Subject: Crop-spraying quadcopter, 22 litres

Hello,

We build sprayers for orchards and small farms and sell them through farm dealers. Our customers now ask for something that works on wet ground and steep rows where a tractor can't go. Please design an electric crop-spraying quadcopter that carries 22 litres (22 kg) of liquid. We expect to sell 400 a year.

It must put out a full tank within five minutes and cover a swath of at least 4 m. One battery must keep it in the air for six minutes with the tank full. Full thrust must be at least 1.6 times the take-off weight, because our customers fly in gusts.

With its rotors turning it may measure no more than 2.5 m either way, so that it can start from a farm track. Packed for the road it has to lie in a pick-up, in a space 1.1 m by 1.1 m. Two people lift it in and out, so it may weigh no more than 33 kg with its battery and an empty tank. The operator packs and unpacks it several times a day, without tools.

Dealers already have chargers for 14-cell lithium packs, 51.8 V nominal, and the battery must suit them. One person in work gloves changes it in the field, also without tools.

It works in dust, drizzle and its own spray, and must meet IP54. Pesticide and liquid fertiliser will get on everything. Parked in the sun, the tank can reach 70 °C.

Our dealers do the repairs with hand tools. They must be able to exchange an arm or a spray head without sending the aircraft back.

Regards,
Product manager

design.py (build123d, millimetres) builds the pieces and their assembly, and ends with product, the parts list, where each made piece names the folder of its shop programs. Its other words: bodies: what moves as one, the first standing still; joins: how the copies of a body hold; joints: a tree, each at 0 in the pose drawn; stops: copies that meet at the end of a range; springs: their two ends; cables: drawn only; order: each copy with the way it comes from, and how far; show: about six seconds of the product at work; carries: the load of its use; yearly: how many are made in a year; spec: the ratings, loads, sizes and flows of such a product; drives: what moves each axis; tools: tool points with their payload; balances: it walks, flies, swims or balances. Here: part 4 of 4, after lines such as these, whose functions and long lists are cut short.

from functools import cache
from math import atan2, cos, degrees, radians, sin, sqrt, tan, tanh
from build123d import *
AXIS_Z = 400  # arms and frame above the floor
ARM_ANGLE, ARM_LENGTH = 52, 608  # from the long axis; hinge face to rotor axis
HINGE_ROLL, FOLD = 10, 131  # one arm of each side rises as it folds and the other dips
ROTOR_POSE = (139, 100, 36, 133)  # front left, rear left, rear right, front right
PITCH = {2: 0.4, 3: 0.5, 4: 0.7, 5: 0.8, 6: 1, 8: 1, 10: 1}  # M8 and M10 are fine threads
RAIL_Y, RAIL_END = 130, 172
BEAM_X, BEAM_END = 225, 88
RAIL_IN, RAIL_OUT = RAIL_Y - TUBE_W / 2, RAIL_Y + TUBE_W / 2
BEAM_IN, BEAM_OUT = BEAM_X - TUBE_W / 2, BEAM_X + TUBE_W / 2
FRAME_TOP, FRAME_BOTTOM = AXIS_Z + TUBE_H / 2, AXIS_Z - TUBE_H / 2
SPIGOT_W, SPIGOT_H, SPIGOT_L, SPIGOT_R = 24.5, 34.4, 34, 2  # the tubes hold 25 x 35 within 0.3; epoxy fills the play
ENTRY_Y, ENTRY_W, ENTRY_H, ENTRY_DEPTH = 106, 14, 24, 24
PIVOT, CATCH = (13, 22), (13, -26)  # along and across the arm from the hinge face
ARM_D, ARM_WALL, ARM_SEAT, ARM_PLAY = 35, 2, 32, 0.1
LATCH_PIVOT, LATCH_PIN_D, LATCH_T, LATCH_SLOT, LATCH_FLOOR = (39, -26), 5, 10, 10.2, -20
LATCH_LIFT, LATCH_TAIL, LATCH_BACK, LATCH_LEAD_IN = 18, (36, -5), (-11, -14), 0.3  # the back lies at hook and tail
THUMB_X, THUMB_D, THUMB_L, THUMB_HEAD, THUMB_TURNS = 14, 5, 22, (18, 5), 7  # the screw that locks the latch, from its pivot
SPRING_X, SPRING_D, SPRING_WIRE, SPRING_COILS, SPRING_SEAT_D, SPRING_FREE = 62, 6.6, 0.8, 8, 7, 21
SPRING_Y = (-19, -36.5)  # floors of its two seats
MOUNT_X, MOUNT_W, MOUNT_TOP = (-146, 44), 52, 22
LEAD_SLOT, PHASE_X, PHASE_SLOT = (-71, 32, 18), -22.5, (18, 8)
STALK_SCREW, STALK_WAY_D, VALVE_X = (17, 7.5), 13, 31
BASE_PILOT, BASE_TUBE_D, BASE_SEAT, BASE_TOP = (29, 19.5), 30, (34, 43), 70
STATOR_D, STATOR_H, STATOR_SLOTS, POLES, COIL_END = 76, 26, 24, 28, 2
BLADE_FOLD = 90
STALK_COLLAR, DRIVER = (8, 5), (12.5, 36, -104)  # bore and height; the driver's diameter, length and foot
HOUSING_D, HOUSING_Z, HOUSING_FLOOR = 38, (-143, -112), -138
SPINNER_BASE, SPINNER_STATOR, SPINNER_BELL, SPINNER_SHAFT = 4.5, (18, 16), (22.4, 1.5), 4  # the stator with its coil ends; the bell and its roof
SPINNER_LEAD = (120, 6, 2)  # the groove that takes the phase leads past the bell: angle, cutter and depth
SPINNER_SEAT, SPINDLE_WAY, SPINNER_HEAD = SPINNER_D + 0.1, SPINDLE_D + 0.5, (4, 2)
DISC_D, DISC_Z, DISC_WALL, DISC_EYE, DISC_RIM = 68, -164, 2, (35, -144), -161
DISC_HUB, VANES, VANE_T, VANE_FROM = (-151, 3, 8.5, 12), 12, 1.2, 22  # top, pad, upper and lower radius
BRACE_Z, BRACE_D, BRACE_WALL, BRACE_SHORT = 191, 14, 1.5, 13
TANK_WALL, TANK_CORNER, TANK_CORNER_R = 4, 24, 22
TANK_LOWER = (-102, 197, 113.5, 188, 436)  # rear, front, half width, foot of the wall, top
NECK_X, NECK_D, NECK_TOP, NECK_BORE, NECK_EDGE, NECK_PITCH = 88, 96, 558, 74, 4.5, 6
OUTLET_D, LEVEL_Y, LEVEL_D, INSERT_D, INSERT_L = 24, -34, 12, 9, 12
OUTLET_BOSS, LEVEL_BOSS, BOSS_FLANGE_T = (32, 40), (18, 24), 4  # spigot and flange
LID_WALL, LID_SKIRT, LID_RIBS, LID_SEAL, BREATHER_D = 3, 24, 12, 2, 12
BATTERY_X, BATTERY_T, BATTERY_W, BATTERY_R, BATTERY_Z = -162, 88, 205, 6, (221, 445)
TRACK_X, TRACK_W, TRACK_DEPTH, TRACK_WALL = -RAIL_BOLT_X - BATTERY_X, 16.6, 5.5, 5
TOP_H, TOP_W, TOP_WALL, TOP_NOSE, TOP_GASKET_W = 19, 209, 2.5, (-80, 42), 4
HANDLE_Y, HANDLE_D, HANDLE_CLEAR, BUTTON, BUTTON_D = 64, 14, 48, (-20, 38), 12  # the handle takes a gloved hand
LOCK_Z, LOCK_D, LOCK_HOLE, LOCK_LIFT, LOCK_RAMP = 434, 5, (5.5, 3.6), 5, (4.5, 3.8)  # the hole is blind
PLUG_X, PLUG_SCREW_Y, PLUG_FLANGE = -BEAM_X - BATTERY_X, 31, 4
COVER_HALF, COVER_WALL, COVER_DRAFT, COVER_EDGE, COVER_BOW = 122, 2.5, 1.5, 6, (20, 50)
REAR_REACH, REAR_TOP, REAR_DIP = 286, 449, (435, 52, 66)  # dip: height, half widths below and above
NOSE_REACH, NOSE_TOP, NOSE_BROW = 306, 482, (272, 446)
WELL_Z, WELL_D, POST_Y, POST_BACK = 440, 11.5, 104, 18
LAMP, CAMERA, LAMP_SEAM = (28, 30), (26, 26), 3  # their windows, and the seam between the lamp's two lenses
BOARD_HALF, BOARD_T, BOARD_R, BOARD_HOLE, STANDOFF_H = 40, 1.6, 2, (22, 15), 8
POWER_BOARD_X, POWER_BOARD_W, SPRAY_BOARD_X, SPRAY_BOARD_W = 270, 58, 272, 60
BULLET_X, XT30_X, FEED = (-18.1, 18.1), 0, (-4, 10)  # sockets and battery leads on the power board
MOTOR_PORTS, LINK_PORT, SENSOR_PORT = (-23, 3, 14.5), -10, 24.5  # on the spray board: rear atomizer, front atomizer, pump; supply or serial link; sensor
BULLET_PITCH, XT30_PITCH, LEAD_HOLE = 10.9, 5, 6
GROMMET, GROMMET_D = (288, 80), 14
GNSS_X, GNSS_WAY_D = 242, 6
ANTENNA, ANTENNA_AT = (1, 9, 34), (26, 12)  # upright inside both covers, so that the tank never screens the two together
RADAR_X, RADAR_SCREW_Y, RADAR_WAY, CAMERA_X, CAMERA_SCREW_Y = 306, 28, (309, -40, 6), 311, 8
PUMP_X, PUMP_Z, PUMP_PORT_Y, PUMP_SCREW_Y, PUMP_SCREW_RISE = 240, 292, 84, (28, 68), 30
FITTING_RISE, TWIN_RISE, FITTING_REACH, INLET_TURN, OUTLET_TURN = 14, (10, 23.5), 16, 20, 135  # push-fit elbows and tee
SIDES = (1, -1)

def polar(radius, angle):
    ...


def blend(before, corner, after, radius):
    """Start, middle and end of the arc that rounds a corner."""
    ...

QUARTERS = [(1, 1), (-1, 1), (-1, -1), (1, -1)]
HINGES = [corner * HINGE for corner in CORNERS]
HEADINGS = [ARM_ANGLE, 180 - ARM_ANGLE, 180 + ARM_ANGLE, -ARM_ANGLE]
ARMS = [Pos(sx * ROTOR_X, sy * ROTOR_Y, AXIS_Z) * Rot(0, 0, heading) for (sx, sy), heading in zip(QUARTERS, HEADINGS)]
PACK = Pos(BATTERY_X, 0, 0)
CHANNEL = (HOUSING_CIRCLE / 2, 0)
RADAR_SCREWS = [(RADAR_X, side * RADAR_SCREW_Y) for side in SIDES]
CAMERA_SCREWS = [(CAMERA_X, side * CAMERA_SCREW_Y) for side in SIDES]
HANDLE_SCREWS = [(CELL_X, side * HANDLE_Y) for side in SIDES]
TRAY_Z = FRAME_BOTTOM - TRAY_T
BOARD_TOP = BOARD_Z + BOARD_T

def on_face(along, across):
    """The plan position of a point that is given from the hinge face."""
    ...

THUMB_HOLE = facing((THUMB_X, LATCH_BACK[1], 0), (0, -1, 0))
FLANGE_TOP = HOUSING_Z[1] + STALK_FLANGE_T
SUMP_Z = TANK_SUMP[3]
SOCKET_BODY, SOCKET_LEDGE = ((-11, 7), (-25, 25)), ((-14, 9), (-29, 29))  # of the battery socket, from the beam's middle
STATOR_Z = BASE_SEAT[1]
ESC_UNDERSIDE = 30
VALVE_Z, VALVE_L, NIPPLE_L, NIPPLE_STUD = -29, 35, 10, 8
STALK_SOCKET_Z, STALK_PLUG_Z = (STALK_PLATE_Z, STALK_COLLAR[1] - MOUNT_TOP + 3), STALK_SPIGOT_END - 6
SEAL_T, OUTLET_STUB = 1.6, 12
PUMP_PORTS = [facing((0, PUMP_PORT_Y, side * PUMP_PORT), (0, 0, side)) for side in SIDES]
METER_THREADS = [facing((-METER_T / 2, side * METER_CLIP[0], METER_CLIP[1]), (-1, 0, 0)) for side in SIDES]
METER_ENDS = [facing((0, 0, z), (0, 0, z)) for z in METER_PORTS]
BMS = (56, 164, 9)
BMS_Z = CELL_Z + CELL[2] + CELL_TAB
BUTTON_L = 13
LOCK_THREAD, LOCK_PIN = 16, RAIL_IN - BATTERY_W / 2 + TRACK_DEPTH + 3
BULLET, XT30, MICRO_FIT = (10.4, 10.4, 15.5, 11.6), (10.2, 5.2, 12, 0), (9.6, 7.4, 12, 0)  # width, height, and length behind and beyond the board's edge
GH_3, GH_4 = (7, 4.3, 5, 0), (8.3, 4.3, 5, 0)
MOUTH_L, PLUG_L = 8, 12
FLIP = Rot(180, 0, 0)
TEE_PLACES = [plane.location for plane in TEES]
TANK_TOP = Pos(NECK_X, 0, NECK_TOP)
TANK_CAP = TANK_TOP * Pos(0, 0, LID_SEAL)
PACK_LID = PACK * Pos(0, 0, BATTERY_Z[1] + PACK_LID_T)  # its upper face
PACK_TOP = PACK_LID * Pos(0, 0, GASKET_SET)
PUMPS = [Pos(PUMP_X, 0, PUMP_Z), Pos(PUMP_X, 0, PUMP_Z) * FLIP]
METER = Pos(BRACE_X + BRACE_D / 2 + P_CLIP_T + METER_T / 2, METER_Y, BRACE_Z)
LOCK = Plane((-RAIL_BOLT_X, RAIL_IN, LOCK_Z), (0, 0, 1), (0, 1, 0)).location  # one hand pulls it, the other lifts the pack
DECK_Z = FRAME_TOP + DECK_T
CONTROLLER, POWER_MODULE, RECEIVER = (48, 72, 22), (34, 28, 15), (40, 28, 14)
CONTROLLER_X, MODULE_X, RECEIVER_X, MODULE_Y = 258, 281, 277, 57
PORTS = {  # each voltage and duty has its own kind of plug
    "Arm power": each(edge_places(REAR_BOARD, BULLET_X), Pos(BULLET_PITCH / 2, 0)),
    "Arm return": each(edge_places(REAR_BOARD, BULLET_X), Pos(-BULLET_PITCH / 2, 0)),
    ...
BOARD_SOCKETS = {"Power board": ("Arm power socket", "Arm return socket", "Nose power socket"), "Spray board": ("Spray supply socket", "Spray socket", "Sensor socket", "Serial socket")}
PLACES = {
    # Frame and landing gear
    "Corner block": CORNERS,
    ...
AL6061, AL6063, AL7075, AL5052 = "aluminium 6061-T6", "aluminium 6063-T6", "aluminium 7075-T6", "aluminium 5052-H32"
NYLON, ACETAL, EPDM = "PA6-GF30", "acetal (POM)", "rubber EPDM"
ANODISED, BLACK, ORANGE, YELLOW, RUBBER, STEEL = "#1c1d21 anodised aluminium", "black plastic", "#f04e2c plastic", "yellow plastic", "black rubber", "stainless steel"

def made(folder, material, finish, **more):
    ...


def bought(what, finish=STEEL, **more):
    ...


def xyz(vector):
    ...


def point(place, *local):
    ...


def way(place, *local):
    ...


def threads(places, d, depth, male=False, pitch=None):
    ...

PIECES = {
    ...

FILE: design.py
    "Level boss": bought("spin-weld boss M12x1", "#e9ecec plastic", grams=2, material="HDPE", threads=threads([Pos(0, 0, BOSS_FLANGE_T)], LEVEL_D, BOSS_FLANGE_T + TANK_WALL, False, 1)),
    "Suction elbow": bought("swivel push-fit elbow M12x1.5, 12 mm", BLACK, grams=14, material="acetal (POM)", threads=threads([Location()], 12, 7, True, 1.5)),
    "Flow meter": bought("electromagnetic flow meter 0.3 to 10 L/min, 5 V", BLACK, grams=95, threads=threads(METER_THREADS, 4, 9) + threads(METER_ENDS[:1], 12, 9, False, 1.5) + threads(METER_ENDS[1:], 10, 9)),
    "P-clip": bought("P-clip for 14 mm tube", "blackened steel", grams=5, material="stainless steel 304"),
    "Meter screw": bought("ISO7380 M4x10"),
    "Hose tee": bought("swivel push-fit tee M10x1, 8 mm", BLACK, grams=12, material="acetal (POM)", threads=threads([Location()], 10, 7, True)),
    "Pump bracket": made("pump_bracket", AL5052, ANODISED),
    "Pump": bought("brushless motor with driver and diaphragm pump head, 52 V 60 W, 2.5 L/min at 3 bar", BLACK, grams=320, threads=threads(PUMP_PORTS, 10, 9)),
    "Pump rotor": bought("brushless motor with driver and diaphragm pump head, 52 V 60 W, 2.5 L/min at 3 bar", ANODISED, grams=70),
    "Clinch nut": bought("CLINCH M4"),
    "Pump screw": bought("ISO7380 M4x12"),
    "Inlet elbow": bought("swivel push-fit elbow M10x1, 8 mm", BLACK, grams=9, material="acetal (POM)", threads=threads([Location()], 10, 7, True)),
    "Twin elbow": bought("twin swivel push-fit elbow M10x1, 8 mm", BLACK, grams=15, material="acetal (POM)", threads=threads([Location()], 10, 7, True)),
    "Battery case": made("battery_case", AL6063, "#8b8d92 anodised aluminium"),
    "Battery floor": made("battery_floor", AL5052, ANODISED),
    "Floor screw": bought("TAPPING 4.2x16"),
    "Cell": bought("lithium polymer pouch cell 3.7 V 19 Ah 25C", "aluminium", grams=460),
    "Cell liner": bought("glass-epoxy insulating sheet 72 x 168 x 1", "#b9b87a plastic", grams=22, material="phenolic laminate"),
    "Cell pad": bought("self-adhesive foam pad 72 x 201 x 8, faced with hard insulating film", "black foam", grams=14, material="foam"),
    "Gap pad": bought("two-part silicone thermal gap filler, 84 ml, cured in place", "grey rubber", grams=150, material="silicone"),
    "Battery manager": bought("battery management board 14S 250 A rated, 500 A peak, with output switch, protection, fuse and thermistors", "green plastic", grams=190),
    "Battery lid": made("battery_lid", AL5052, ANODISED),
    "Top gasket": made("top_gasket", "foam", "black foam"),
    "Battery top": made("battery_top", "PC-ABS V0", ORANGE),
    "Power button": bought("sealed piezo button M12x0.75, 5 V, IP67", STEEL, grams=6, threads=threads([Location()], BUTTON_D, BUTTON_L, True, 0.75)),
    "Button nut": bought("panel nut M12x0.75", STEEL, grams=1.5, material="stainless steel 303", threads=threads([Pos(0, 0, 2.5)], BUTTON_D, 2.5, False, 0.75)),
    "Top screw": bought("TAPPING 4.2x38"),
    "Handle": bought("tubular pull handle 128 mm, 14 mm bar, M5", ANODISED, grams=52, material="aluminium 6061-T6", threads=threads([Pos(0, y, 0) * FLIP for _, y in HANDLE_SCREWS], 5, 11)),
    "Handle washer": bought("mudguard washer 5.3 x 20 x 1.5", STEEL, grams=3.4, material="stainless steel 304"),
    "Handle screw": bought("ISO7380 M5x12"),
    "Battery plug": bought("battery connector, pack half with recessed contacts, 60 V, 250 A rated, 500 A peak", BLACK, grams=65),
    "Plug gasket": made("plug_gasket", "foam", "black foam"),
    "Plug screw": bought("TAPPING 3.5x19"),
    "Battery socket": bought("battery connector, aircraft half with blades and guide posts, 60 V, 250 A rated, 500 A peak", BLACK, grams=65),
    "Socket sleeve": bought("stainless spacer sleeve 4.2 x 6 x 4.2", STEEL, grams=0.5, material="stainless steel 304"),
    "Socket washer": bought("DIN 9021 large washer M4", STEEL, grams=0.8, material="stainless steel 304"),
    "Socket screw": bought("ISO7380 M4x12"),
    "Battery guide": made("battery_guide", ACETAL, BLACK),
    "Lock body": bought("sprung latch plunger M8x1 with keyed, bevelled 5 mm pin", STEEL, grams=7, material="stainless steel 303", threads=threads([Location()], 8, LOCK_THREAD, True)),
    "Lock pin": bought("sprung latch plunger M8x1 with keyed, bevelled 5 mm pin", BLACK, grams=6, material="stainless steel 303"),
    "Nose tray": made("nose_tray", AL5052, ANODISED),
    "Rear tray": made("rear_tray", AL5052, ANODISED),
    "Beam screw": bought("ISO7380 M5x16"),
    "Deck": made("deck", AL5052, ANODISED),
    "Standoff": bought("STANDOFF M3x8"),
    "Spray board": made("spray_board", "FR4", "green plastic"),
    "Power board": made("power_board", "FR4", "green plastic"),
    "Board screw": bought("ISO7380 M3x6"),
    "Arm power socket": bought("single-pole 6 mm bullet board socket, key A, 60 A rated, 130 A peak", "red plastic", grams=7),
    "Arm power plug": bought("single-pole 6 mm bullet lead plug, key A, 60 A rated, 130 A peak", "red plastic", grams=5),
    "Arm return socket": bought("single-pole 6 mm bullet board socket, key B, 60 A rated, 130 A peak", BLACK, grams=7),
    "Arm return plug": bought("single-pole 6 mm bullet lead plug, key B, 60 A rated, 130 A peak", BLACK, grams=5),
    "Nose power socket": bought("XT30PW board socket 15 A", YELLOW, grams=2),
    "Nose power plug": bought("XT30 lead plug 15 A", YELLOW, grams=1.5),
    "Spray socket": bought("Micro-Fit 3.0 board socket, 4 poles, 8 A a pole", BLACK, grams=1.2),
    "Spray plug": bought("Micro-Fit 3.0 lead plug, 4 poles, 8 A a pole", BLACK, grams=1),
    "Spray supply socket": bought("XT30PW board socket with pins, 15 A", YELLOW, grams=2),
    "Spray supply plug": bought("XT30 lead plug with sleeves, 15 A", YELLOW, grams=1.5),
    "Sensor socket": bought("JST GH board socket, 3 poles, 1 A", "white plastic", grams=0.2),
    "Sensor plug": bought("JST GH lead plug, 3 poles, 1 A", "white plastic", grams=0.2),
    "Serial socket": bought("JST GH board socket, 4 poles, 1 A", "white plastic", grams=0.2),
    "Serial plug": bought("JST GH lead plug, 4 poles, 1 A", "white plastic", grams=0.2),
    "Grommet": bought("rubber grommet 10 x 14", RUBBER, grams=1, material="rubber EPDM"),
    "Flight controller": bought("agricultural flight controller with IMU and barometer, 5 V 4 W", "#2a2c31 anodised aluminium", grams=87),
    "Power module": bought("power module 60 V to 5 V 5 A", BLACK, grams=40),
    "Receiver": bought("2.4 GHz radio and video link receiver, 5 V 3 W", "#5a6478 plastic", grams=35),
    "Antenna": bought("self-adhesive 2.4 GHz dipole antenna with coaxial lead", BLACK, grams=3),
    "Satellite receiver": bought("satellite receiver with compass, 5 V 0.5 W", BLACK, grams=35),
    "Radar": bought("sealed 24 GHz obstacle and height radar, 5 V 3 W", BLACK, grams=150, threads=threads([Pos(0, y, 0) for _, y in RADAR_SCREWS], 4, 8)),
    "Radar screw": bought("ISO7380 M4x8"),
    "Camera": bought("sealed pilot's camera, 5 V 1 W", BLACK, grams=22, threads=threads([Pos(0, y, 0) * FLIP for _, y in CAMERA_SCREWS], 3, 7)),
    "Camera screw": bought("ISO10642 M3x8"),
    "Status lamp": bought("LED status lamp, 5 V 0.5 W", "#e6dcc4 plastic", grams=8, material="PC"),
    "Long post": bought("hexagon spacer M5x60, female at both ends", "aluminium", grams=8, material="aluminium 6061-T6", threads=threads([Pos(0, 0, WELL_Z - FRAME_BOTTOM), FLIP], 5, 12)),
    "Short post": bought("hexagon spacer M5x20, male and female", STEEL, grams=8, material="stainless steel 303", threads=threads([Pos(0, 0, WELL_Z - FRAME_TOP)], 5, 12) + threads([Location()], 5, 12, True)),
    "Post screw": bought("ISO7380 M5x12"),
    "Nose gasket": made("nose_gasket", "foam", "black foam"),
    "Rear gasket": made("rear_gasket", "foam", "black foam"),
    "Block gasket": made("block_gasket", "foam", "black foam"),
    "Socket gasket": made("socket_gasket", "foam", "black foam"),
    "Beam tape": bought("self-adhesive EPDM foam tape 5 x 3, 192 long", "black foam", grams=0.5, material="foam"),
    "Edge tape": bought("self-adhesive EPDM foam tape 5 x 3, 48 long", "black foam", grams=0.1, material="foam"),
    "Camera tape": bought("self-adhesive EPDM foam tape 5 x 3, 82 long", "black foam", grams=0.2, material="foam"),
    "Nose cover": made("nose_cover", "ASA", ORANGE),
    "Rear cover": made("rear_cover", "ASA", ORANGE),
    "Cover screw": bought("ISO7380 M5x12"),
}


def names(*pieces, part=0, of=1):
    """The copies of these pieces, or one of their equal shares."""
    return [f"{piece}-{k + 1}" for piece in pieces for share in [len(PLACES[piece]) // of] for k in range(part * share, (part + 1) * share)]


def place_of(copy):
    piece, _, number = copy.rpartition("-")
    return PLACES[piece][int(number) - 1]


def of_arm(k, *pieces):
    return names(*pieces, part=k, of=4)


def blades(k):
    return names("Blade CCW" if k % 2 else "Blade CW", part=k // 2, of=2)


def pairs(first, second, how):
    """Joins each copy of the first piece to its share of the second's."""
    a, b = names(first), names(second)
    return [[copy, b[k * len(b) // len(a)], how] for k, copy in enumerate(a)]


# ---------------------------------------------------------------- Bodies and joints

ARM_NAMES = ["front left", "rear left", "rear right", "front right"]
SIDE_NAMES = ["left", "right"]
PARTNER = [1, 0, 3, 2]  # the other arm of the same side
STOW_TURN, HALF_FOLD = (120, 75), 90  # hubs of the dipping and the rising arms; the dipping arm waits here for the rising one
UNSCREWED = 360 * THUMB_TURNS


def stowed(k, turns=0):
    """The propeller with both blades folded back along the arm."""
    arm, hand = ARM_NAMES[k], 1 if k % 2 else -1
    return {f"{arm} rotor": 360 * turns + hand * (HEADINGS[k] + STOW_TURN[k % 2] - ROTOR_POSE[k]) % 360, f"{arm} blade 1": BLADE_FOLD, f"{arm} blade 2": -BLADE_FOLD}


def before_folding(k):
    other = PARTNER[k]
    unlatched = {f"{ARM_NAMES[j]} {name}": value for j in (k, other) for name, value in (("thumb screw", UNSCREWED), ("latch", LATCH_LIFT))}
    return {**stowed(k), **stowed(other), **unlatched, f"{ARM_NAMES[other]} fold": HALF_FOLD if k % 2 else FOLD}


BODIES = {
    "frame": ["Corner block-1"],
    "battery": names("Battery case", "Battery floor", "Floor screw", "Cell", "Cell liner", "Cell pad", "Gap pad", "Battery manager", "Battery top", "Top screw",
                     "Handle", "Handle washer", "Handle screw", "Battery plug", "Plug screw", "Battery lid", "Top gasket", "Plug gasket", "Power button", "Button nut"),
    "tank cap": names("Tank cap", "Cap gasket", "Breather"),
}
JOINTS, STOPS, SPRINGS, DRIVES = [], [], [], []


def joint(name, kind, on, at, axis, **more):
    JOINTS.append({"name": name, "type": kind, "on": on, "moves": more.pop("moves", name), "at": at, "axis": axis, **more})


def stop(name, at, *between):
    STOPS.append({"joint": name, "at": at, "between": list(between)})


for k, arm in enumerate(ARM_NAMES):
    n, hinge, body, up = k + 1, HINGES[k], f"{arm} arm", [0, 0, 1 if k % 2 else -1]
    BODIES[body] = of_arm(k, "Arm socket", "Hinge bush", "Latch pin", "Latch spring", "Arm tube", "Tube screw", "Motor saddle", "Mount pin", "Mount cap", "Tube strap", "Clamp screw", "Tip lamp",
                          "Controller housing", "Speed controller", "Controller screw", "Motor base", "Motor screw", "Stator", "Lead sleeve", "Bearing outer", "Stalk plate", "Stalk screw",
                          "Flex sleeve", "Hose band", "Stalk", "Flange screw", "Atomizer housing", "Atomizer motor", "Atomizer screw", "Shaft seal", "Nipple",
                          "Atomizer driver", "Atomizer socket", "Atomizer plug", "Hose bush", "Drip valve")
    BODIES[f"{arm} latch"] = of_arm(k, "Latch")
    BODIES[f"{arm} thumb screw"] = of_arm(k, "Thumb screw")
    BODIES[f"{arm} rotor"] = of_arm(k, "Bearing inner", "Bearing sleeve", "Bearing spacer", "Motor bell", "Magnet ring", "Motor shaft", "Shaft washer", "Shaft screw",
                                    "Hub", "Hub plate", "Hub screw", "Blade washer", "Wave washer", "Blade bush", "Blade bolt", "Blade nut")
    BODIES[f"{arm} atomizer"] = of_arm(k, "Atomizer spindle", "Disc plate", "Disc cone", "Disc nut")
    hold = [f"Latch-{n}", f"Catch pin-{n}"]  # when open; folded, it is the clip that holds the tube
    joint(f"{arm} fold", "hinge", "frame", point(hinge, *PIVOT), way(hinge, 0, 0, 1), moves=body, range=[0, FOLD], holds_by=hold, after=before_folding(k))
    stop(f"{arm} fold", 0, f"Arm socket-{n}", f"Corner block-{n}")
    stop(f"{arm} fold", FOLD, f"Arm tube-{n}", f"Arm clip-{n}")
    joint(f"{arm} latch", "hinge", body, point(hinge, *LATCH_PIVOT), way(hinge, 0, 0, 1), range=[0, LATCH_LIFT], after={f"{arm} thumb screw": UNSCREWED})
    joint(f"{arm} thumb screw", "screw", f"{arm} latch", point(PLACES["Latch"][k] * THUMB_HOLE), way(hinge, 0, -1, 0), pitch=PITCH[THUMB_D], range=[0, UNSCREWED])
    stop(f"{arm} thumb screw", 0, f"Thumb screw-{n}", f"Arm socket-{n}")
    stop(f"{arm} latch", 0, f"Latch-{n}", f"Catch pin-{n}")
    stop(f"{arm} latch", LATCH_LIFT, f"Latch-{n}", f"Arm socket-{n}")
    SPRINGS.append({"copy": f"Latch spring-{n}", "from": [body, point(hinge, SPRING_X, SPRING_Y[0])], "to": [f"{arm} latch", point(hinge, SPRING_X, SPRING_Y[1])]})
    joint(f"{arm} rotor", "hinge", body, point(ARMS[k], 0, 0, BASE_SEAT[1]), up)
    joint(f"{arm} atomizer", "hinge", body, point(ARMS[k], 0, 0, HOUSING_FLOOR), up)
    DRIVES.append({"joint": f"{arm} rotor", "by": [f"Stator-{n}", f"Magnet ring-{n}"], "rated": 6, "peak": 11, "speed": 3600 * 6})
    DRIVES.append({"joint": f"{arm} atomizer", "by": [f"Atomizer motor-{n}", f"Atomizer spindle-{n}"], "rated": 0.045, "peak": 0.08, "speed": 16000 * 6})  # 1.25 L/min takes 0.04
    for j, blade in enumerate(blades(k)):
        name = f"{arm} blade {j + 1}"
        BODIES[name] = [blade]
        joint(name, "hinge", f"{arm} rotor", point(place_of(blade)), [0, 0, 1], range=[-BLADE_FOLD, BLADE_FOLD], holds_by=[of_arm(k, "Blade washer")[2 * j + 1], blade])
        for end in SIDES:
            stop(name, end * BLADE_FOLD, blade, f"Hub-{n}")

for k, side in enumerate(SIDE_NAMES):
    BODIES[f"{side} pump"] = [f"Pump rotor-{k + 1}"]
    joint(f"{side} pump", "hinge", "frame", point(PUMPS[k], 0, PUMP_SCREW_Y[0]), way(PUMPS[k], 0, 1, 0))
    DRIVES.append({"joint": f"{side} pump", "by": [f"Pump-{k + 1}", f"Pump rotor-{k + 1}"], "rated": 0.15, "peak": 0.3, "speed": 3000 * 6})

BODIES["battery lock"] = ["Lock pin-1"]
joint("battery lock", "slide", "frame", point(LOCK), way(LOCK, 0, 0, 1), range=[0, LOCK_LIFT], holds_by=["Lock body-1", "Lock pin-1"])
for end in (0, LOCK_LIFT):
    stop("battery lock", end, "Lock body-1", "Lock pin-1")
joint("battery", "slide", "frame", point(PACK, TRACK_X, 0, AXIS_Z), [0, 0, 1], range=[0, BATTERY_Z[1] - BATTERY_Z[0] + 10], comes_out=True,
      holds_by=["Lock pin-1", "Battery case-1"], after={"battery lock": LOCK_LIFT})
stop("battery", 0, "Battery lid-1", "Battery guide-1")
joint("tank cap", "screw", "frame", point(TANK_CAP), [0, 0, 1], pitch=NECK_PITCH, range=[0, 360 * (LID_SKIRT / NECK_PITCH)], comes_out=True)

WALL_NUTS = {tube: names("Wall nut")[a:b] for tube, a, b in zip(names("Side rail", "Cross beam"), (0, 4, 8, 10), (4, 8, 10, 12))}
JOINS = [  # machine screws without a lock nut take medium threadlocker, and fittings take thread sealant
    *([f"Corner block-{k + 1}", tube, "glue"] for k, (sx, sy) in enumerate(QUARTERS) for tube in (f"Side rail-{1 if sy > 0 else 2}", f"Cross beam-{1 if sx > 0 else 2}")),
    *([copy, tube, "crimp"] for tube, nuts in WALL_NUTS.items() for copy in nuts),  # their bulges aren't drawn
    *pairs("Clinch nut", "Pump bracket", "press"),
    *pairs("Foot sleeve", "Landing hoop", "press"), *pairs("Tube plug", "Landing hoop", "press"),
    *([f"{shell}-{k + 1}", tube, "clamp"] for shell in ("Tee cap", "Tee body") for k, (sx, sy) in enumerate(QUARTERS) for tube in (f"Landing hoop-{1 if sy > 0 else 2}", f"Brace-{1 if sx > 0 else 2}")),
    *([copy, "Brace-1", "clamp"] for copy in names("P-clip")),
    *pairs("Hinge bush", "Arm socket", "press"), *pairs("Latch pin", "Arm socket", "press"), *pairs("Catch pin", "Corner block", "press"), *pairs("Hinge clip", "Hinge pin", "snap"),
    *pairs("Arm tube", "Arm socket", "glue"), *pairs("Motor saddle", "Arm tube", "clamp"), *pairs("Tube strap", "Arm tube", "clamp"), *pairs("Tip lamp", "Motor saddle", "glue"),
    *pairs("Speed controller", "Controller housing", "glue"), *pairs("Stator", "Motor base", "glue"), *pairs("Bearing outer", "Motor base", "glue"),
    *pairs("Magnet ring", "Motor bell", "glue"), *pairs("Motor shaft", "Motor bell", "press"), *pairs("Lead sleeve", "Motor base", "glue"),
    *pairs("Hose band", "Flex sleeve", "clamp"), *pairs("Flex sleeve", "Stalk plate", "clamp"), *pairs("Flex sleeve", "Stalk", "clamp"),
    *pairs("Mount pin", "Motor saddle", "press"), *pairs("Hose bush", "Mount cap", "press"), *pairs("Atomizer plug", "Atomizer socket", "press"),
    *pairs("Atomizer socket", "Stalk plate", "glue"), *pairs("Atomizer driver", "Stalk", "glue"),  # bedded in sealant
    *pairs("Shaft seal", "Atomizer housing", "press"), *pairs("Disc cone", "Disc plate", "weld"),  # ultrasonic
    *pairs("Tank insert", "Tank", "press"), *pairs("Outlet boss", "Tank", "weld"), *pairs("Level boss", "Tank", "weld"),
    ["Strainer-1", "Tank-1", "rests"], ["Breather-1", "Tank cap-1", "snap"], ["Cap gasket-1", "Tank cap-1", "press"],
    *pairs("Cell", "Cell liner", "glue"), *pairs("Cell liner", "Battery floor", "glue"), *pairs("Cell", "Battery manager", "solder"), ["Cell pad-1", "Cell-14", "glue"], ["Cell pad-2", "Cell-1", "glue"],
    *([copy, "Cell-7", "glue"] for copy in names("Gap pad")),  # they stick to every cell
    *([copy, "Battery case-1", "glue"] for copy in names("Battery floor", "Battery lid")), ["Battery plug-1", "Battery lid-1", "glue"],  # polyurethane sealant all round, and under the pack's screw heads and handle
    ["Top gasket-1", "Battery lid-1", "glue"], ["Plug gasket-1", "Battery plug-1", "glue"],
    *([copy, "Nose tray-1" if k < 4 else "Rear tray-1", "press"] for k, copy in enumerate(names("Standoff"))), *pairs("Grommet", "Nose tray", "snap"),
    *(pair for pcb, sockets in BOARD_SOCKETS.items() for socket in sockets for pair in pairs(socket, pcb, "solder")),
    *(pair for kind in PORTS for pair in pairs(f"{kind} plug", f"{kind} socket", "press")),  # their latches aren't drawn
    ["Antenna-1", "Nose cover-1", "glue"], ["Antenna-2", "Rear cover-1", "glue"],
    *([copy, "Deck-1", "glue"] for copy in names("Flight controller", "Power module", "Receiver")),  # foam tape
    ["Satellite receiver-1", "Nose cover-1", "glue"], ["Status lamp-1", "Rear cover-1", "glue"], ["Nose gasket-1", "Nose tray-1", "glue"], ["Rear gasket-1", "Rear tray-1", "glue"],
    *([copy, f"Corner block-{n}", "glue"] for piece in ("Block gasket", "Edge tape") for copy, n in zip(names(piece), (1, 4, 3, 2))),
    *pairs("Beam tape", "Cross beam", "glue"), ["Camera tape-1", "Camera-1", "glue"], ["Socket gasket-1", "Battery socket-1", "glue"],
]

# ---------------------------------------------------------------- Order of assembly

ABOVE, BELOW = [0, 0, 1], [0, 0, -1]


def put(copies, side=None, travel=60, **more):
    return {"put": [copies] if isinstance(copies, str) else copies, **({"from": side, "travel": travel} if side else {}), **more}


def driven(copies, travel=50, local=(0, 0, 1)):
    """Screws, nuts and plugs: each comes in along its own axis."""
    sides = {}
    for copy in copies:
        sides.setdefault(tuple(v + 0.0 for v in way(place_of(copy), *local)), []).append(copy)
    return [put(some, list(side), travel) for side, some in sides.items()]


def group(name, *steps):
    return {"group": name, "steps": list(steps)}

def arm_steps(k):
    n, hinge = k + 1, HINGES[k]
    own = lambda *pieces: of_arm(k, *pieces)
    outer, inner, washers = own("Bearing outer"), own("Bearing inner"), own("Blade washer")
    return [
        group(f"bell {n}", put(own("Motor bell")), put(own("Magnet ring"), BELOW), put(own("Motor shaft"), ABOVE, 70), put(own("Bearing spacer"), BELOW)),
        group(f"motor {n}", put(own("Motor base")), put([outer[0], inner[0]], BELOW), put(own("Bearing sleeve"), ABOVE), put([outer[1], inner[1]], ABOVE), put(own("Stator"), ABOVE), put(f"@bell {n}", ABOVE),
              put(own("Shaft washer"), BELOW), *driven(own("Shaft screw"))),
        group(f"controller {n}", put(own("Controller housing")), put(own("Speed controller"), BELOW)),
        group(f"saddle {n}", put(own("Motor saddle")), *driven(own("Mount pin")), put(f"@motor {n}", ABOVE), *driven(own("Motor screw")), put(own("Lead sleeve"), BELOW),
              put(f"@controller {n}", ABOVE), *driven(own("Controller screw"))),
        group(f"disc {n}", put(own("Disc plate")), put(own("Disc cone"), ABOVE)),
        group(f"sleeve {n}", put(own("Flex sleeve")), put(own("Hose band"), ABOVE)),
        group(f"stalk {n}", put(own("Stalk")), put(own("Atomizer driver"), BELOW)),
        group(f"atomizer {n}", put(own("Atomizer housing")), put(own("Shaft seal"), BELOW), put(own("Atomizer motor", "Atomizer spindle"), ABOVE), *driven(own("Atomizer screw")),
              put(f"@stalk {n}", ABOVE), *driven(own("Flange screw"), 80), *driven(own("Nipple"), 80), put(f"@disc {n}", BELOW), *driven(own("Disc nut")), put(f"@sleeve {n}", ABOVE)),
        group(f"cap {n}", put(own("Mount cap")), put(own("Stalk plate"), BELOW), *driven(own("Stalk screw")), put(own("Atomizer socket"), ABOVE), put(own("Atomizer plug"), BELOW),
              put(own("Hose bush"), BELOW), put(own("Drip valve"), BELOW), put(f"@atomizer {n}", BELOW)),
        group(f"arm {n}", put(own("Arm socket")), *driven(own("Hinge bush"), 30), *driven(own("Latch spring")), put(own("Latch"), way(hinge, 0, -1, 0)), *driven(own("Latch pin")), *driven(own("Thumb screw")),
              put(own("Arm tube"), way(hinge, 1, 0, 0)), *driven(own("Tube screw")), put(f"@saddle {n}", ABOVE), put(own("Tip lamp"), BELOW), put(own("Tube strap"), BELOW), put(f"@cap {n}", BELOW), *driven(own("Clamp screw"))),
        group(f"propeller {n}", put(own("Hub")), *driven(own("Blade bolt")), put(own("Blade bush"), ABOVE), put(washers[::2], ABOVE), put(blades(k), ABOVE), put(washers[1::2], ABOVE),
              put(own("Wave washer"), ABOVE), put(own("Hub plate"), ABOVE), *driven(own("Blade nut"))),
    ]


def fit_arm(k):
    own = lambda *pieces: of_arm(k, *pieces)
    return [put(f"@arm {k + 1}", way(HINGES[k], 1, 0, 0)), *driven(own("Hinge pin")), *driven(own("Hinge clip"), 30, (-1, 0, 0)), put(own("Catch pin"), way(place_of(f"Hinge pin-{k + 1}"), 0, 0, 1))]


def half(k, *pieces):
    return names(*pieces, part=k, of=2)


def tee_shells(side):
    """The halves on the outer (1) or inner side of the legs."""
    return [put(f"Tee {'cap' if up > 0 else 'body'}-{k + 1}", way(TEE_PLACES[k], 0, 0, up), 25) for k, (sx, sy) in enumerate(QUARTERS) for up in [-side * sx * sy]]


BEAM_SCREW_SETS = [names("Beam screw")[a:b] for a, b in ((0, 4), (4, 8), (8, 10), (10, 12))]
ORDER = [
    *(group(tube, put(tube), *driven(nuts)) for tube, nuts in WALL_NUTS.items()),
    group("bracket", put("Pump bracket-1"), *driven(names("Clinch nut"))),
    group("nose end", put("@Cross beam-1"), put("Corner block-1", [0, 1, 0]), put("Corner block-4", [0, -1, 0])),
    group("rear end", put("@Cross beam-2"), put("Corner block-2", [0, 1, 0]), put("Corner block-3", [0, -1, 0])),
    *(group(f"{side} hoop", put(f"Landing hoop-{k + 1}"), *(put(copy, along=f"Landing hoop-{k + 1}") for copy in half(k, "Foot sleeve")), put(half(k, "Tube plug"), ABOVE)) for k, side in enumerate(SIDE_NAMES)),
    *(group(pcb.lower(), put(f"{pcb}-1"), put(names(*sockets), ABOVE)) for pcb, sockets in BOARD_SOCKETS.items()),
    group("nose tray", put("Nose tray-1"), put(half(0, "Standoff"), BELOW), put(names("Grommet"), ABOVE), put("Nose gasket-1", ABOVE), put("Camera-1", ABOVE), *driven(names("Camera screw")),
          put("Radar-1", BELOW), *driven(names("Radar screw")), put(half(0, "Long post"), ABOVE), *driven(half(0, "Post screw")), put("@spray board", ABOVE), *driven(half(0, "Board screw"))),
    group("rear tray", put("Rear tray-1"), put(half(1, "Standoff"), BELOW), put("Rear gasket-1", ABOVE), put(half(1, "Long post"), ABOVE), *driven(half(1, "Post screw")),
          put("@power board", ABOVE), *driven(half(1, "Board screw"))),
    *(group(f"{side} pump", put(half(k, "Pump", "Pump rotor")), *driven(half(k, "Inlet elbow", "Twin elbow"))) for k, side in enumerate(SIDE_NAMES)),
    group("meter", put("Flow meter-1"), *driven(["Hose tee-1", "Suction elbow-2"])),
    group("front brace", put("Brace-1"), put("P-clip-1", [0, 1, 0], 180), put("P-clip-2", [0, -1, 0], 140), put("@meter", [1, 0, 0]), *driven(names("Meter screw"))),
    group("tank", put("Tank-1"), *driven(names("Tank insert", "Outlet boss", "Level boss")), *driven(names("Outlet seal", "Level seal")),
          *driven(names("Outlet", "Level switch")), *driven(["Suction elbow-1"])),
    group("tank cap", put("Tank cap-1"), put("Breather-1", ABOVE), put("Cap gasket-1", BELOW)),
    group("nose cover", put("Nose cover-1"), put("Satellite receiver-1", ABOVE), put("Antenna-1", path=[[-20, 0, 0], [0, 0, -80]])),
    group("rear cover", put("Rear cover-1"), put("Status lamp-1", [1, 0, 0], 100), put("Antenna-2", path=[[20, 0, 0], [0, 0, -80]])),
    group("battery top", put("Battery top-1"), put("Handle-1", ABOVE), *driven(names("Handle washer")), *driven(names("Handle screw")), put("Power button-1", ABOVE), put("Button nut-1", BELOW)),
    group("battery lid", put("Battery lid-1"), put("Battery plug-1", ABOVE), put("Plug gasket-1", BELOW), put("Top gasket-1", ABOVE)),
    group("battery", put("Battery floor-1"), put("Cell liner-1", ABOVE), *(put(cell, ABOVE, 220) for cell in names("Cell")), put(names("Cell pad"), ABOVE, 220), put("Battery manager-1", ABOVE),
          put("Battery case-1", ABOVE, 230), *driven(names("Floor screw")), put(names("Gap pad"), in_place="poured"), put("@battery lid", ABOVE), put("@battery top", ABOVE), *driven(names("Top screw", "Plug screw"))),
    *(step for k in range(4) for step in arm_steps(k)),
    put("@nose end"), put("@Side rail-1", [-1, 0, 0]), put("@Side rail-2", [-1, 0, 0]), put("@rear end", [-1, 0, 0]), *driven(names("Rail screw")),
    put("@left hoop", BELOW), put("@right hoop", BELOW), *driven(names("Leg screw")),
    put("@nose tray", BELOW), put("@bracket", [-1, 0, 0]), put("@rear tray", BELOW), *driven(BEAM_SCREW_SETS[0] + BEAM_SCREW_SETS[1]),
    put("@left pump", BELOW, 100), put("@right pump", BELOW, 100), *driven(names("Pump screw")),
    *tee_shells(-1), put("@front brace", way(TEE_PLACES[0], 0, 0, -1)), put("Brace-2", way(TEE_PLACES[1], 0, 0, 1)), *tee_shells(1), *driven(names("Tee screw")),
    put(names("Battery guide"), ABOVE, 100), *driven(names("Guide bolt")), put(names("Arm clip")[:2], [0, 1, 0]), put(names("Arm clip")[2:], [0, -1, 0]), *driven(names("Clip screw")),
    put("@tank", ABOVE, 300), *(step for k in range(2) for piece in ("Bolt sleeve", "Tank washer", "Tank bolt") for step in driven(half(k, piece))),
    put("Strainer-1", ABOVE, 80), put("@tank cap", ABOVE, LID_SKIRT + 3, lead=NECK_PITCH, at=point(TANK_CAP)),
    *(step for k in range(4) for step in fit_arm(k)),
    *driven(names(*(f"{kind} plug" for kind in PORTS)), 12, (0, 1, 0)),
    put("Deck-1", ABOVE), put("Battery socket-1", ABOVE), put(names("Socket sleeve"), ABOVE), put(names("Socket washer"), ABOVE), *driven(BEAM_SCREW_SETS[2] + BEAM_SCREW_SETS[3] + names("Socket screw", "Short post")),
    put(names("Flight controller", "Power module", "Receiver", "Block gasket", "Socket gasket", "Camera tape"), ABOVE), put(names("Beam tape", "Edge tape"), ABOVE),
    put("@nose cover", ABOVE, 100), put("@rear cover", ABOVE, 100), *driven(names("Cover screw")),
    *(step for k in range(4) for step in (put(f"@propeller {k + 1}", ABOVE), *driven(of_arm(k, "Hub screw")))),
    put("@battery", ABOVE, 260), put(names("Lock body", "Lock pin"), way(LOCK, 0, 0, 1), 40),
]

# ---------------------------------------------------------------- Cables and hoses

RED, WIRE, HOSE = "red rubber", "black rubber", "clear"
CABLES = []


def lead(d, finish, *runs):
    """Lays a cable round its corners with bends of three diameters. A run is a body and its corners."""
    corners = [(body, Vector(p)) for body, *points in runs for p in points]
    through = []
    for k, (body, corner) in enumerate(corners):
        before, after = corners[max(k - 1, 0)][1], corners[min(k + 1, len(corners) - 1)][1]
        into, out = corner - before, after - corner
        if min(into.length, out.length) == 0 or into.get_angle(out) < 0.5:
            marks = [(corner, into + out)]
        else:
            start, middle, end = blend(before, corner, after, 3.1 * d)
            marks = [(start, into), *([(middle, end - start)] if into.get_angle(out) > 45 else []), (end, out)]
        through += [[body, xyz(p), xyz(along.normalized())] for p, along in marks]
    CABLES.append({"d": d, "finish": finish, "through": through})


def quarter(sx, sy, *points):
    """Mirrors points that are given for the front left quarter."""
    return [(sx * x, sy * y, z) for x, y, z in points]


def in_arm(along, across, up):
    return (*on_face(along, across), AXIS_Z + up)


def in_mount(x, across, up):
    return in_arm(ARM_LENGTH + x, across, up)


# Each lead keeps its own place in the ways: (across, up)
LANE_Y = {"inner": ENTRY_Y - 4.5, "middle": ENTRY_Y, "outer": ENTRY_Y + 4.5}
RAIL_PAIR, RAIL_MIDDLE, RAIL_COAX, ARM_PAIR, HOSE_UP = [(3.3, 5.2), (3.8, 1)], (6.9, 1.9), (-6, -3.5), [(2.6, 7), (2.6, 2.5)], -4.4
# Folding draws 50 to 57 out of the tube. Hose and leads lie in it as one coil that gives 70; the hose is heat-set
# polyurethane, and draws the sleeved bundle back in as the arm opens.
SLACK_R, SLACK_PITCH, SLACK_TURNS, SLACK_FROM, SLACK_RUN = 11, 84, 4, 75, 5
SPIGOT_END = RAIL_END - SPIGOT_L
SOCKET_Y = BOARD_HALF + PLUG_L
BULLET_Z, XT30_Z, SPRAY_Z, SIGNAL_Z = (BOARD_TOP + size[1] / 2 for size in (BULLET, XT30, MICRO_FIT, GH_3))
MODULE_Z = DECK_Z + 8


def down_arm(k, across, up, *tail):
    """Two runs: up to the hinge face, and from there through the tube to the tail."""
    start = degrees(atan2(up - ARM_PAIR[1][1], across))
    run_out = {0: -SLACK_RUN, 360 * SLACK_TURNS: SLACK_RUN}
    coil = [in_arm(SLACK_FROM + SLACK_PITCH * angle / 360 + run_out.get(angle, 0), *polar(SLACK_R, start + angle)) for angle in range(0, 360 * SLACK_TURNS + 1, 45)]
    inside = [in_arm(3, across, up), in_arm(ARM_SEAT + 5, across, up), *coil, in_mount(MOUNT_X[0] - 10, across, up), *tail]
    return ["frame", *quarter(*QUARTERS[k], in_arm(0, across, up))], [f"{ARM_NAMES[k]} arm", *quarter(*QUARTERS[k], *inside)]


def entry_to_rail(lane, across, up):
    y, z = LANE_Y[lane], AXIS_Z + up
    return [(BEAM_IN + 3.5 - (y - ENTRY_Y) / 2, y, z), (RAIL_END + 17.5 - across / 2, RAIL_Y + across, z), (SPIGOT_END, RAIL_Y + across, z)]


def rail_to_arm(lateral, rail_up, across, up):
    bend = (RAIL_Y + lateral - on_face(0, across)[1]) / sin(radians(ARM_ANGLE))
    return [(SPIGOT_END, RAIL_Y + lateral, AXIS_Z + rail_up), in_arm(bend, across, rail_up), in_arm(-8, across, up)]


def arm_lead(d, finish, k, home, tier, start, *tail):
    """From the nose (home 1) or the rear (-1) to arm k, as the upper (tier 0) or lower lead of a pair; the far arm's goes through the rail."""
    (sx, sy), (across, up), (lateral, rail_up) = QUARTERS[k], ARM_PAIR[tier], RAIL_PAIR[tier]
    if sx == home:
        across, y, z = -across, LANE_Y["outer"], AXIS_Z + up
        frame = quarter(home, sy, *start(y, z), (BEAM_IN + 4, y, z), (BEAM_IN - 7, RAIL_IN + 6, z), in_arm(-17, across, up))
    else:
        swap = AXIS_Z - home * (14.5 - 4 * tier)
        cross = [(x, sy * (RAIL_Y + home * y), z) for x, y, z in ((-18, lateral, AXIS_Z + rail_up), (14, 10, swap), (46, -10, swap), (78, -lateral, AXIS_Z + rail_up))]
        frame = [*quarter(home, sy, *start(LANE_Y["inner"], AXIS_Z + rail_up), *entry_to_rail("inner", -lateral, rail_up)), *cross[::-home], *quarter(sx, sy, *rail_to_arm(lateral, rail_up, across, up))]
    lead(d, finish, ["frame", *frame], *down_arm(k, across, up, *(in_mount(x, across * share, up if z is None else z) for x, share, z in tail)))


def rail_lead(d, sy, tier, rear, nose):
    """From under the rear cover to under the nose cover."""
    passage = entry_to_rail("middle", 0, RAIL_MIDDLE[tier])
    lead(d, WIRE, ["frame", *quarter(-1, sy, *rear, *passage), *quarter(1, sy, *passage[::-1], *nose)])


def spray_plug(port, run=10, z=SPRAY_Z):
    return [(SPRAY_BOARD_X + port, SOCKET_Y + out, z) for out in (0, run)]


def fitting_mouth(place, up, angle, run):
    """A hose's end in a push-fit mouth, and its first corner."""
    return [point(place * Rot(0, 0, angle), FITTING_REACH + out, 0, up) for out in (0, run)]


for k, (sx, sy) in enumerate(QUARTERS):
    arm, slot, here = f"{ARM_NAMES[k]} arm", LEAD_SLOT[0], lambda *points: quarter(sx, sy, *(in_mount(*p) for p in points))
    for tier, colour in enumerate((WIRE, RED)):  # power
        x, end = POWER_BOARD_X - sx * BULLET_X[1] + sy * (0.5 - tier) * BULLET_PITCH, SOCKET_Y + BULLET[3]
        start = lambda y, z: [(x, end, BULLET_Z), (x, end + 7, BULLET_Z), *([(BEAM_OUT + 28, 88, z - 2)] if sx < 0 else []), (BEAM_OUT + 11, y, z)]
        arm_lead(4, colour, k, -1, tier, start, (slot - 9 + 5 * tier, 1, None), (slot - 9 + 5 * tier, 1, ESC_UNDERSIDE))
    x = CONTROLLER_X - 7 + 3 * sx  # throttle signal
    start = lambda y, z: [(x, CONTROLLER[1] / 2, MODULE_Z), (x, y - 18, MODULE_Z), (x + 4, y, z)]
    arm_lead(3, WIRE, k, 1, 0, start, (slot - 7, 1, None), (slot - 7, 1, ESC_UNDERSIDE))
    start = lambda y, z: [*spray_plug(MOTOR_PORTS[sx > 0]), (SPRAY_BOARD_X + MOTOR_PORTS[sx > 0] + 3 * (sx < 0), y, z)]  # atomizer
    arm_lead(4, WIRE, k, 1, 1, start, (slot - 9, 1, None), (-50, 1, 0), (0, 0, 0), (0, 0, STALK_SOCKET_Z[1]))
    lead(4, WIRE, [arm, *here((0, 0, STALK_PLUG_Z), (0, 0, DRIVER[2] + DRIVER[1]))])
    toward, groove, notch = ARMS[k] * Rot(0, 0, SPINNER_LEAD[0]), SPINNER_SEAT / 2 + 1, HOUSING_Z[1] - 1.2
    for y in (-1.1, 0, 1.1):  # atomizer phases
        lead(1, WIRE, [arm, *(point(toward, x, y, z) for x, z in ((0, DRIVER[2]), (0, notch), (groove, notch), (groove, HOUSING_FLOOR + SPINNER_BASE / 2)))])
    for y in (-5.2, 0, 5.2):  # motor phases
        lead(5, WIRE, [arm, *here((slot + 6, y, ESC_UNDERSIDE), (slot + 6, y, 6), (PHASE_X, y, 6), (PHASE_X, y, STATOR_Z - COIL_END))])
    lead(2, WIRE, [arm, *here((slot, -7 * sx, ESC_UNDERSIDE), (slot, -7 * sx, 0), (MOUNT_X[1] - 7, -9 * sx, 0))])  # tip lamp
    # Hose from the pump to the drip valve, and on to the atomizer
    outlet = fitting_mouth(PLACES["Twin elbow"][sy < 0], TWIN_RISE[sx < 0], 0, 6)
    low = outlet[0][2]
    if sx > 0:
        rise = quarter(1, sy, in_arm(-25, 0, low - AXIS_Z), in_arm(-25, 0, HOSE_UP))
    else:
        x, y = BEAM_IN - 9.5, RAIL_Y - 2.5
        rise = [*quarter(1, sy, (x, y, low), (x, y, AXIS_Z + HOSE_UP), (RAIL_END - 6, RAIL_Y, AXIS_Z + HOSE_UP)), *quarter(-1, sy, *rail_to_arm(0, HOSE_UP, 0, HOSE_UP))]
    tail = [in_mount(*p) for p in ((-90, 0, HOSE_UP), (-40, 4 * sx, -8), (-5, 10 * sx, 5), (VALVE_X, 0, 9), (VALVE_X, 0, VALVE_Z))]
    lead(8, HOSE, ["frame", *outlet, *rise], *down_arm(k, 0, HOSE_UP, *tail))
    valve, nipple = VALVE_Z - VALVE_L, FLANGE_TOP + NIPPLE_L
    lead(6, HOSE, [arm, *here((VALVE_X, 0, valve), (VALVE_X, 0, valve - 8), (CHANNEL[0], 0, nipple + 8), (CHANNEL[0], 0, nipple))])

for sy, colour in zip(SIDES, (RED, WIRE)):
    here = lambda *points: ["frame", *quarter(1, sy, *points)]
    x, y, z = POWER_BOARD_X + FEED[0], FEED[1], FRAME_TOP + 6  # battery socket to power board
    lead(8, colour, ["frame", *quarter(-1, sy, (BEAM_X + 14, y, z), (x, y, z), (x, y, BOARD_TOP))])
    z = PACK_LID.position.Z + PLUG_FLANGE + 2  # sleeved flat straps, 20 x 2, from the battery's manager to its plug
    lead(2, colour, ["battery", *((BATTERY_X + x, sy * 14, up) for x, up in ((-10, BMS_Z + BMS[2]), (-10, z), (PLUG_X + SOCKET_BODY[0][1], z)))])
    x, y = BUTTON[0], BUTTON[1] + 2 * sy  # power button
    lead(1.2, colour, ["battery", point(PACK_TOP, x, y, TOP_H - BUTTON_L), point(PACK, x, y, BMS_Z + BMS[2])])
    # Supply to the nose: the spray board on the left, the power module on the right
    z = AXIS_Z + RAIL_MIDDLE[1]
    rear = [(POWER_BOARD_X + XT30_X, SOCKET_Y, XT30_Z), (POWER_BOARD_X + XT30_X, SOCKET_Y + 18, XT30_Z), (BEAM_OUT + 10, ENTRY_Y, z)]
    edge = MODULE_Y + POWER_MODULE[1] / 2
    rail_lead(3.5, sy, 1, rear, [(SPRAY_BOARD_X + LINK_PORT, ENTRY_Y, z), *spray_plug(LINK_PORT, z=XT30_Z)[::-1]] if sy > 0 else [(MODULE_X - 8, ENTRY_Y, z), (MODULE_X - 4, edge + 18, MODULE_Z), (MODULE_X - 4, edge, MODULE_Z)])
    # Status lamp on the left, battery data on the right
    z = AXIS_Z + RAIL_MIDDLE[0]
    lamp = REAR_REACH + COVER_BOW[0] - COVER_WALL - 2.6
    rear = [(lamp, 0, AXIS_Z), (lamp - 16, 0, AXIS_Z), (POWER_BOARD_X, 50, z + 8)] if sy > 0 else [(BEAM_X + 14, 20, FRAME_TOP + 7), (BEAM_OUT + 12, 20, FRAME_TOP + 7)]
    rail_lead(2.5, sy, 0, [*rear, (BEAM_OUT + 12, ENTRY_Y, z)], [(BEAM_OUT + 10, ENTRY_Y, z + 2), (BEAM_OUT + 3, 80, MODULE_Z + 4), (BEAM_OUT + 3, CONTROLLER[1] / 2, MODULE_Z + 4)])
    # Pump, and through the same grommet the flow meter's lead on the left and the level switch's on the right
    x, y = GROMMET
    box = (PUMP_X + 26, 43, PUMP_Z)
    lead(4, WIRE, here(*spray_plug(MOTOR_PORTS[2], 4), (x - 2.4, y, SPRAY_Z), (x - 2.4, y, PUMP_Z + 45), (x, *box[1:]), box))
    meter, stem = METER.position, SUMP_Z - OUTLET_STUB
    sensor = [(meter.X + 8, meter.Y + 56, BRACE_Z), (meter.X + 8, meter.Y + 24, BRACE_Z)] if sy > 0 else [(x + 8, 62, stem + 6), (BEAM_X, 40, stem - 6), (NECK_X, -LEVEL_Y, stem - 14), (NECK_X, -LEVEL_Y, stem)]
    lead(3, WIRE, here(*spray_plug(SENSOR_PORT, 4, SIGNAL_Z), (x + 2.6, y, SPRAY_Z), (x + 2.6, y, PUMP_Z + 45), (x + 10, y - 6, PUMP_Z - 30), *sensor))
    lead(3, WIRE, here((MODULE_X - 8, CONTROLLER[1] / 2, MODULE_Z), (MODULE_X - 8, MODULE_Y - POWER_MODULE[1] / 2, MODULE_Z)))  # receiver, power module
    inlet = fitting_mouth(PLACES["Inlet elbow"][sy < 0], FITTING_RISE, 0, (meter.X - PUMP_X) / cos(radians(INLET_TURN)) - FITTING_REACH)
    lead(8, HOSE, ["frame", fitting_mouth(PLACES["Hose tee"][0], FITTING_RISE, sy * 90, 0)[0], *inlet[::-1]])

tank_end, meter_end = (fitting_mouth(place, FITTING_RISE, 0, 35) for place in PLACES["Suction elbow"])
lead(12, HOSE, ["frame", *tank_end, *meter_end[::-1]])
x, front = SPRAY_BOARD_X + LINK_PORT, CONTROLLER_X + CONTROLLER[0] / 2
lead(3, WIRE, ["frame", *quarter(1, -1, *spray_plug(LINK_PORT, 32, SIGNAL_Z), (x, SOCKET_Y + 32, MODULE_Z), (x, CONTROLLER[1] / 2, MODULE_Z))])  # spray board to flight controller
z = NOSE_TOP - 15
lead(3, WIRE, ["frame", (GNSS_X, 0, NOSE_TOP), (GNSS_X, 0, z), (GNSS_X + 6, 60, z), (front - 10, 60, z), (front - 10, 20, z), (front - 10, 20, DECK_Z + CONTROLLER[2])])
x, y, _ = RADAR_WAY
lead(3, WIRE, ["frame", (x, y, TRAY_Z), (x, y, MODULE_Z + 2), (front + 10, y + 12, MODULE_Z + 2), (front, y + 12, MODULE_Z + 2)])
x = CAMERA_X - 2
lead(3, WIRE, ["frame", (x, 0, FRAME_BOTTOM + CAMERA[1]), (x, 0, MODULE_Z), (x + 2, MODULE_Y, MODULE_Z), (RECEIVER_X + RECEIVER[0] / 2, MODULE_Y, MODULE_Z)])
# Coaxial leads from the receiver to the nose antenna, and through the left rail to the rear one
ahead, astern = ([point(place, -ANTENNA[0] / 2 - out, 0, ANTENNA[2] / 2) for out in (14, 0)] for place in PLACES["Antenna"])
x, y, z = RECEIVER_X + RECEIVER[0] / 2, MODULE_Y - 8, DECK_Z + 3
lead(1.4, WIRE, ["frame", (x, y, z), (x + 10, y, z), *ahead])
x, y, passage = RECEIVER_X - 8, MODULE_Y + RECEIVER[1] / 2, entry_to_rail("inner", *RAIL_COAX)
entry = (BEAM_OUT + 8, *passage[0][1:])
lead(1.4, WIRE, ["frame", (x, y, z), (x, y + 10, z), entry, *passage, *quarter(-1, 1, *passage[::-1], entry, (BEAM_OUT + 10, 75, FRAME_TOP)), *astern])

# ---------------------------------------------------------------- Product

TURNS = 3
PARKED = {name: value for k in range(4) for name, value in stowed(k, TURNS).items()}
DIPPING, RISING = ([f"{arm} fold" for arm in ARM_NAMES[k::2]] for k in range(2))
SHOW = [
    {"move": {drive["joint"]: 360 * TURNS for drive in DRIVES}, "seconds": 3, "steady": True},
    {"move": {**{name: value for name, value in PARKED.items() if name.endswith("rotor")}, **{f"{arm} thumb screw": UNSCREWED for arm in ARM_NAMES}}, "seconds": 0.7},
    {"move": {**{name: value for name, value in PARKED.items() if "blade" in name}, **{f"{arm} latch": LATCH_LIFT for arm in ARM_NAMES}}, "seconds": 0.6},
    {"move": dict.fromkeys(DIPPING, HALF_FOLD), "seconds": 0.7},
    {"move": dict.fromkeys(RISING, FOLD), "seconds": 0.9},
    {"move": dict.fromkeys(DIPPING, FOLD), "seconds": 0.5},
]

product = {
    "name": "Crop-spraying quadcopter, 22 L",
    "yearly": 400,
    "pieces": PIECES,
    "bodies": BODIES,
    "joins": JOINS,
    "joints": JOINTS,
    "stops": STOPS,
    "springs": SPRINGS,
    "drives": DRIVES,
    "tools": [{"on": "Tank-1", "at": [(TANK_LOWER[0] + TANK_LOWER[1]) / 2, 0, FRAME_BOTTOM], "payload_kg": 22}],
    "balances": True,
    "carries": [{"on": ["Tank-1"], "newtons": 220}],
    # Currents allow for 82 % in motor and controller: 1470 W at each shaft hovering, and 3920 W at full thrust with the pack sagged to 46.5 V.
    # Pack rail, 51.8 V, 150 A hovering and 420 A peak: 14 cells (475 A), manager with fuse and blade connector (250 A, 500 A peak), short 6 AWG leads, power board.
    #   The power button turns the manager's output on, and only in the aircraft. In flight the manager warns, and cuts off only a short circuit.
    # Arm rails, 51.8 V, 35 A hovering and 103 A peak each: power board, two bullet plugs (60 A, 130 A peak), fine-stranded 10 AWG FEP pair, speed controller (120 A peak),
    #   three 8 AWG FEP phase leads (51 A rated, 94 A peak), stator.
    #   The flight controller's signal lead commands each controller, which also feeds its tip lamp with 5 V, 0.2 A.
    #   Every plug of an arm passes the frame's ways, one at a time and ahead of the hose. The plugs at the controller and the braided sleeve at the hinge aren't drawn
    # Spray rail, 51.8 V, 10 A: power board, 16 A fuse, left XT30, 16 AWG PTFE pair, XT30, spray board. From there one fused four-core lead each (supply, return, speed, tacho)
    #   goes through a sealed plug to the driver in each atomizer's stalk (1.9 A), and to the built-in drivers of two pumps (1.2 A).
    #   The board's own 5 V converter feeds its processor, the flow meter and the level switch. All fuses break 2 kA; the pack gives 1.7 kA at most.
    # Logic rail, 5 V, 5 A: 2 A fuse, right XT30, power module, flight controller. It feeds and reads receiver (with two antennas), camera, satellite receiver, radar,
    #   status lamp and battery data, and commands the spray board over a serial link.
    # There are no brakes, encoders or fans. The radio's stop command disarms all drives, each driver stops when its signal is lost,
    #   and the power button cuts every rail.
    "cables": CABLES,
    "order": ORDER,
    "show": SHOW,
    "spec": {
        "grams": 29200,  # with the battery, tank empty
        "volts": 51.8,
        "watts": 7800,  # hovering and spraying with a full tank
        "ip": 54,
        "flows": [
            {"of": "water", "bar": 0, "in": point(TANK_TOP, 0, 0, -10), "out": [NECK_X, 0, SUMP_Z], "bore": 1.5},  # through the strainer and the outlet filter
            {"of": "water", "bar": 0.5, "in": point(PLACES["Nipple"][0], 0, 0, NIPPLE_L - 1), "out": point(ARMS[0], *polar(DISC_D / 2 - 2, 180 / VANES), DISC_RIM - 0.5), "bore": 0.8},
        ],
        "loads": [{"on": f"Hub-{k + 1}", "newtons": 230, "way": ABOVE} for k in range(4)],  # full thrust, 1.8 times the take-off weight
    },
}
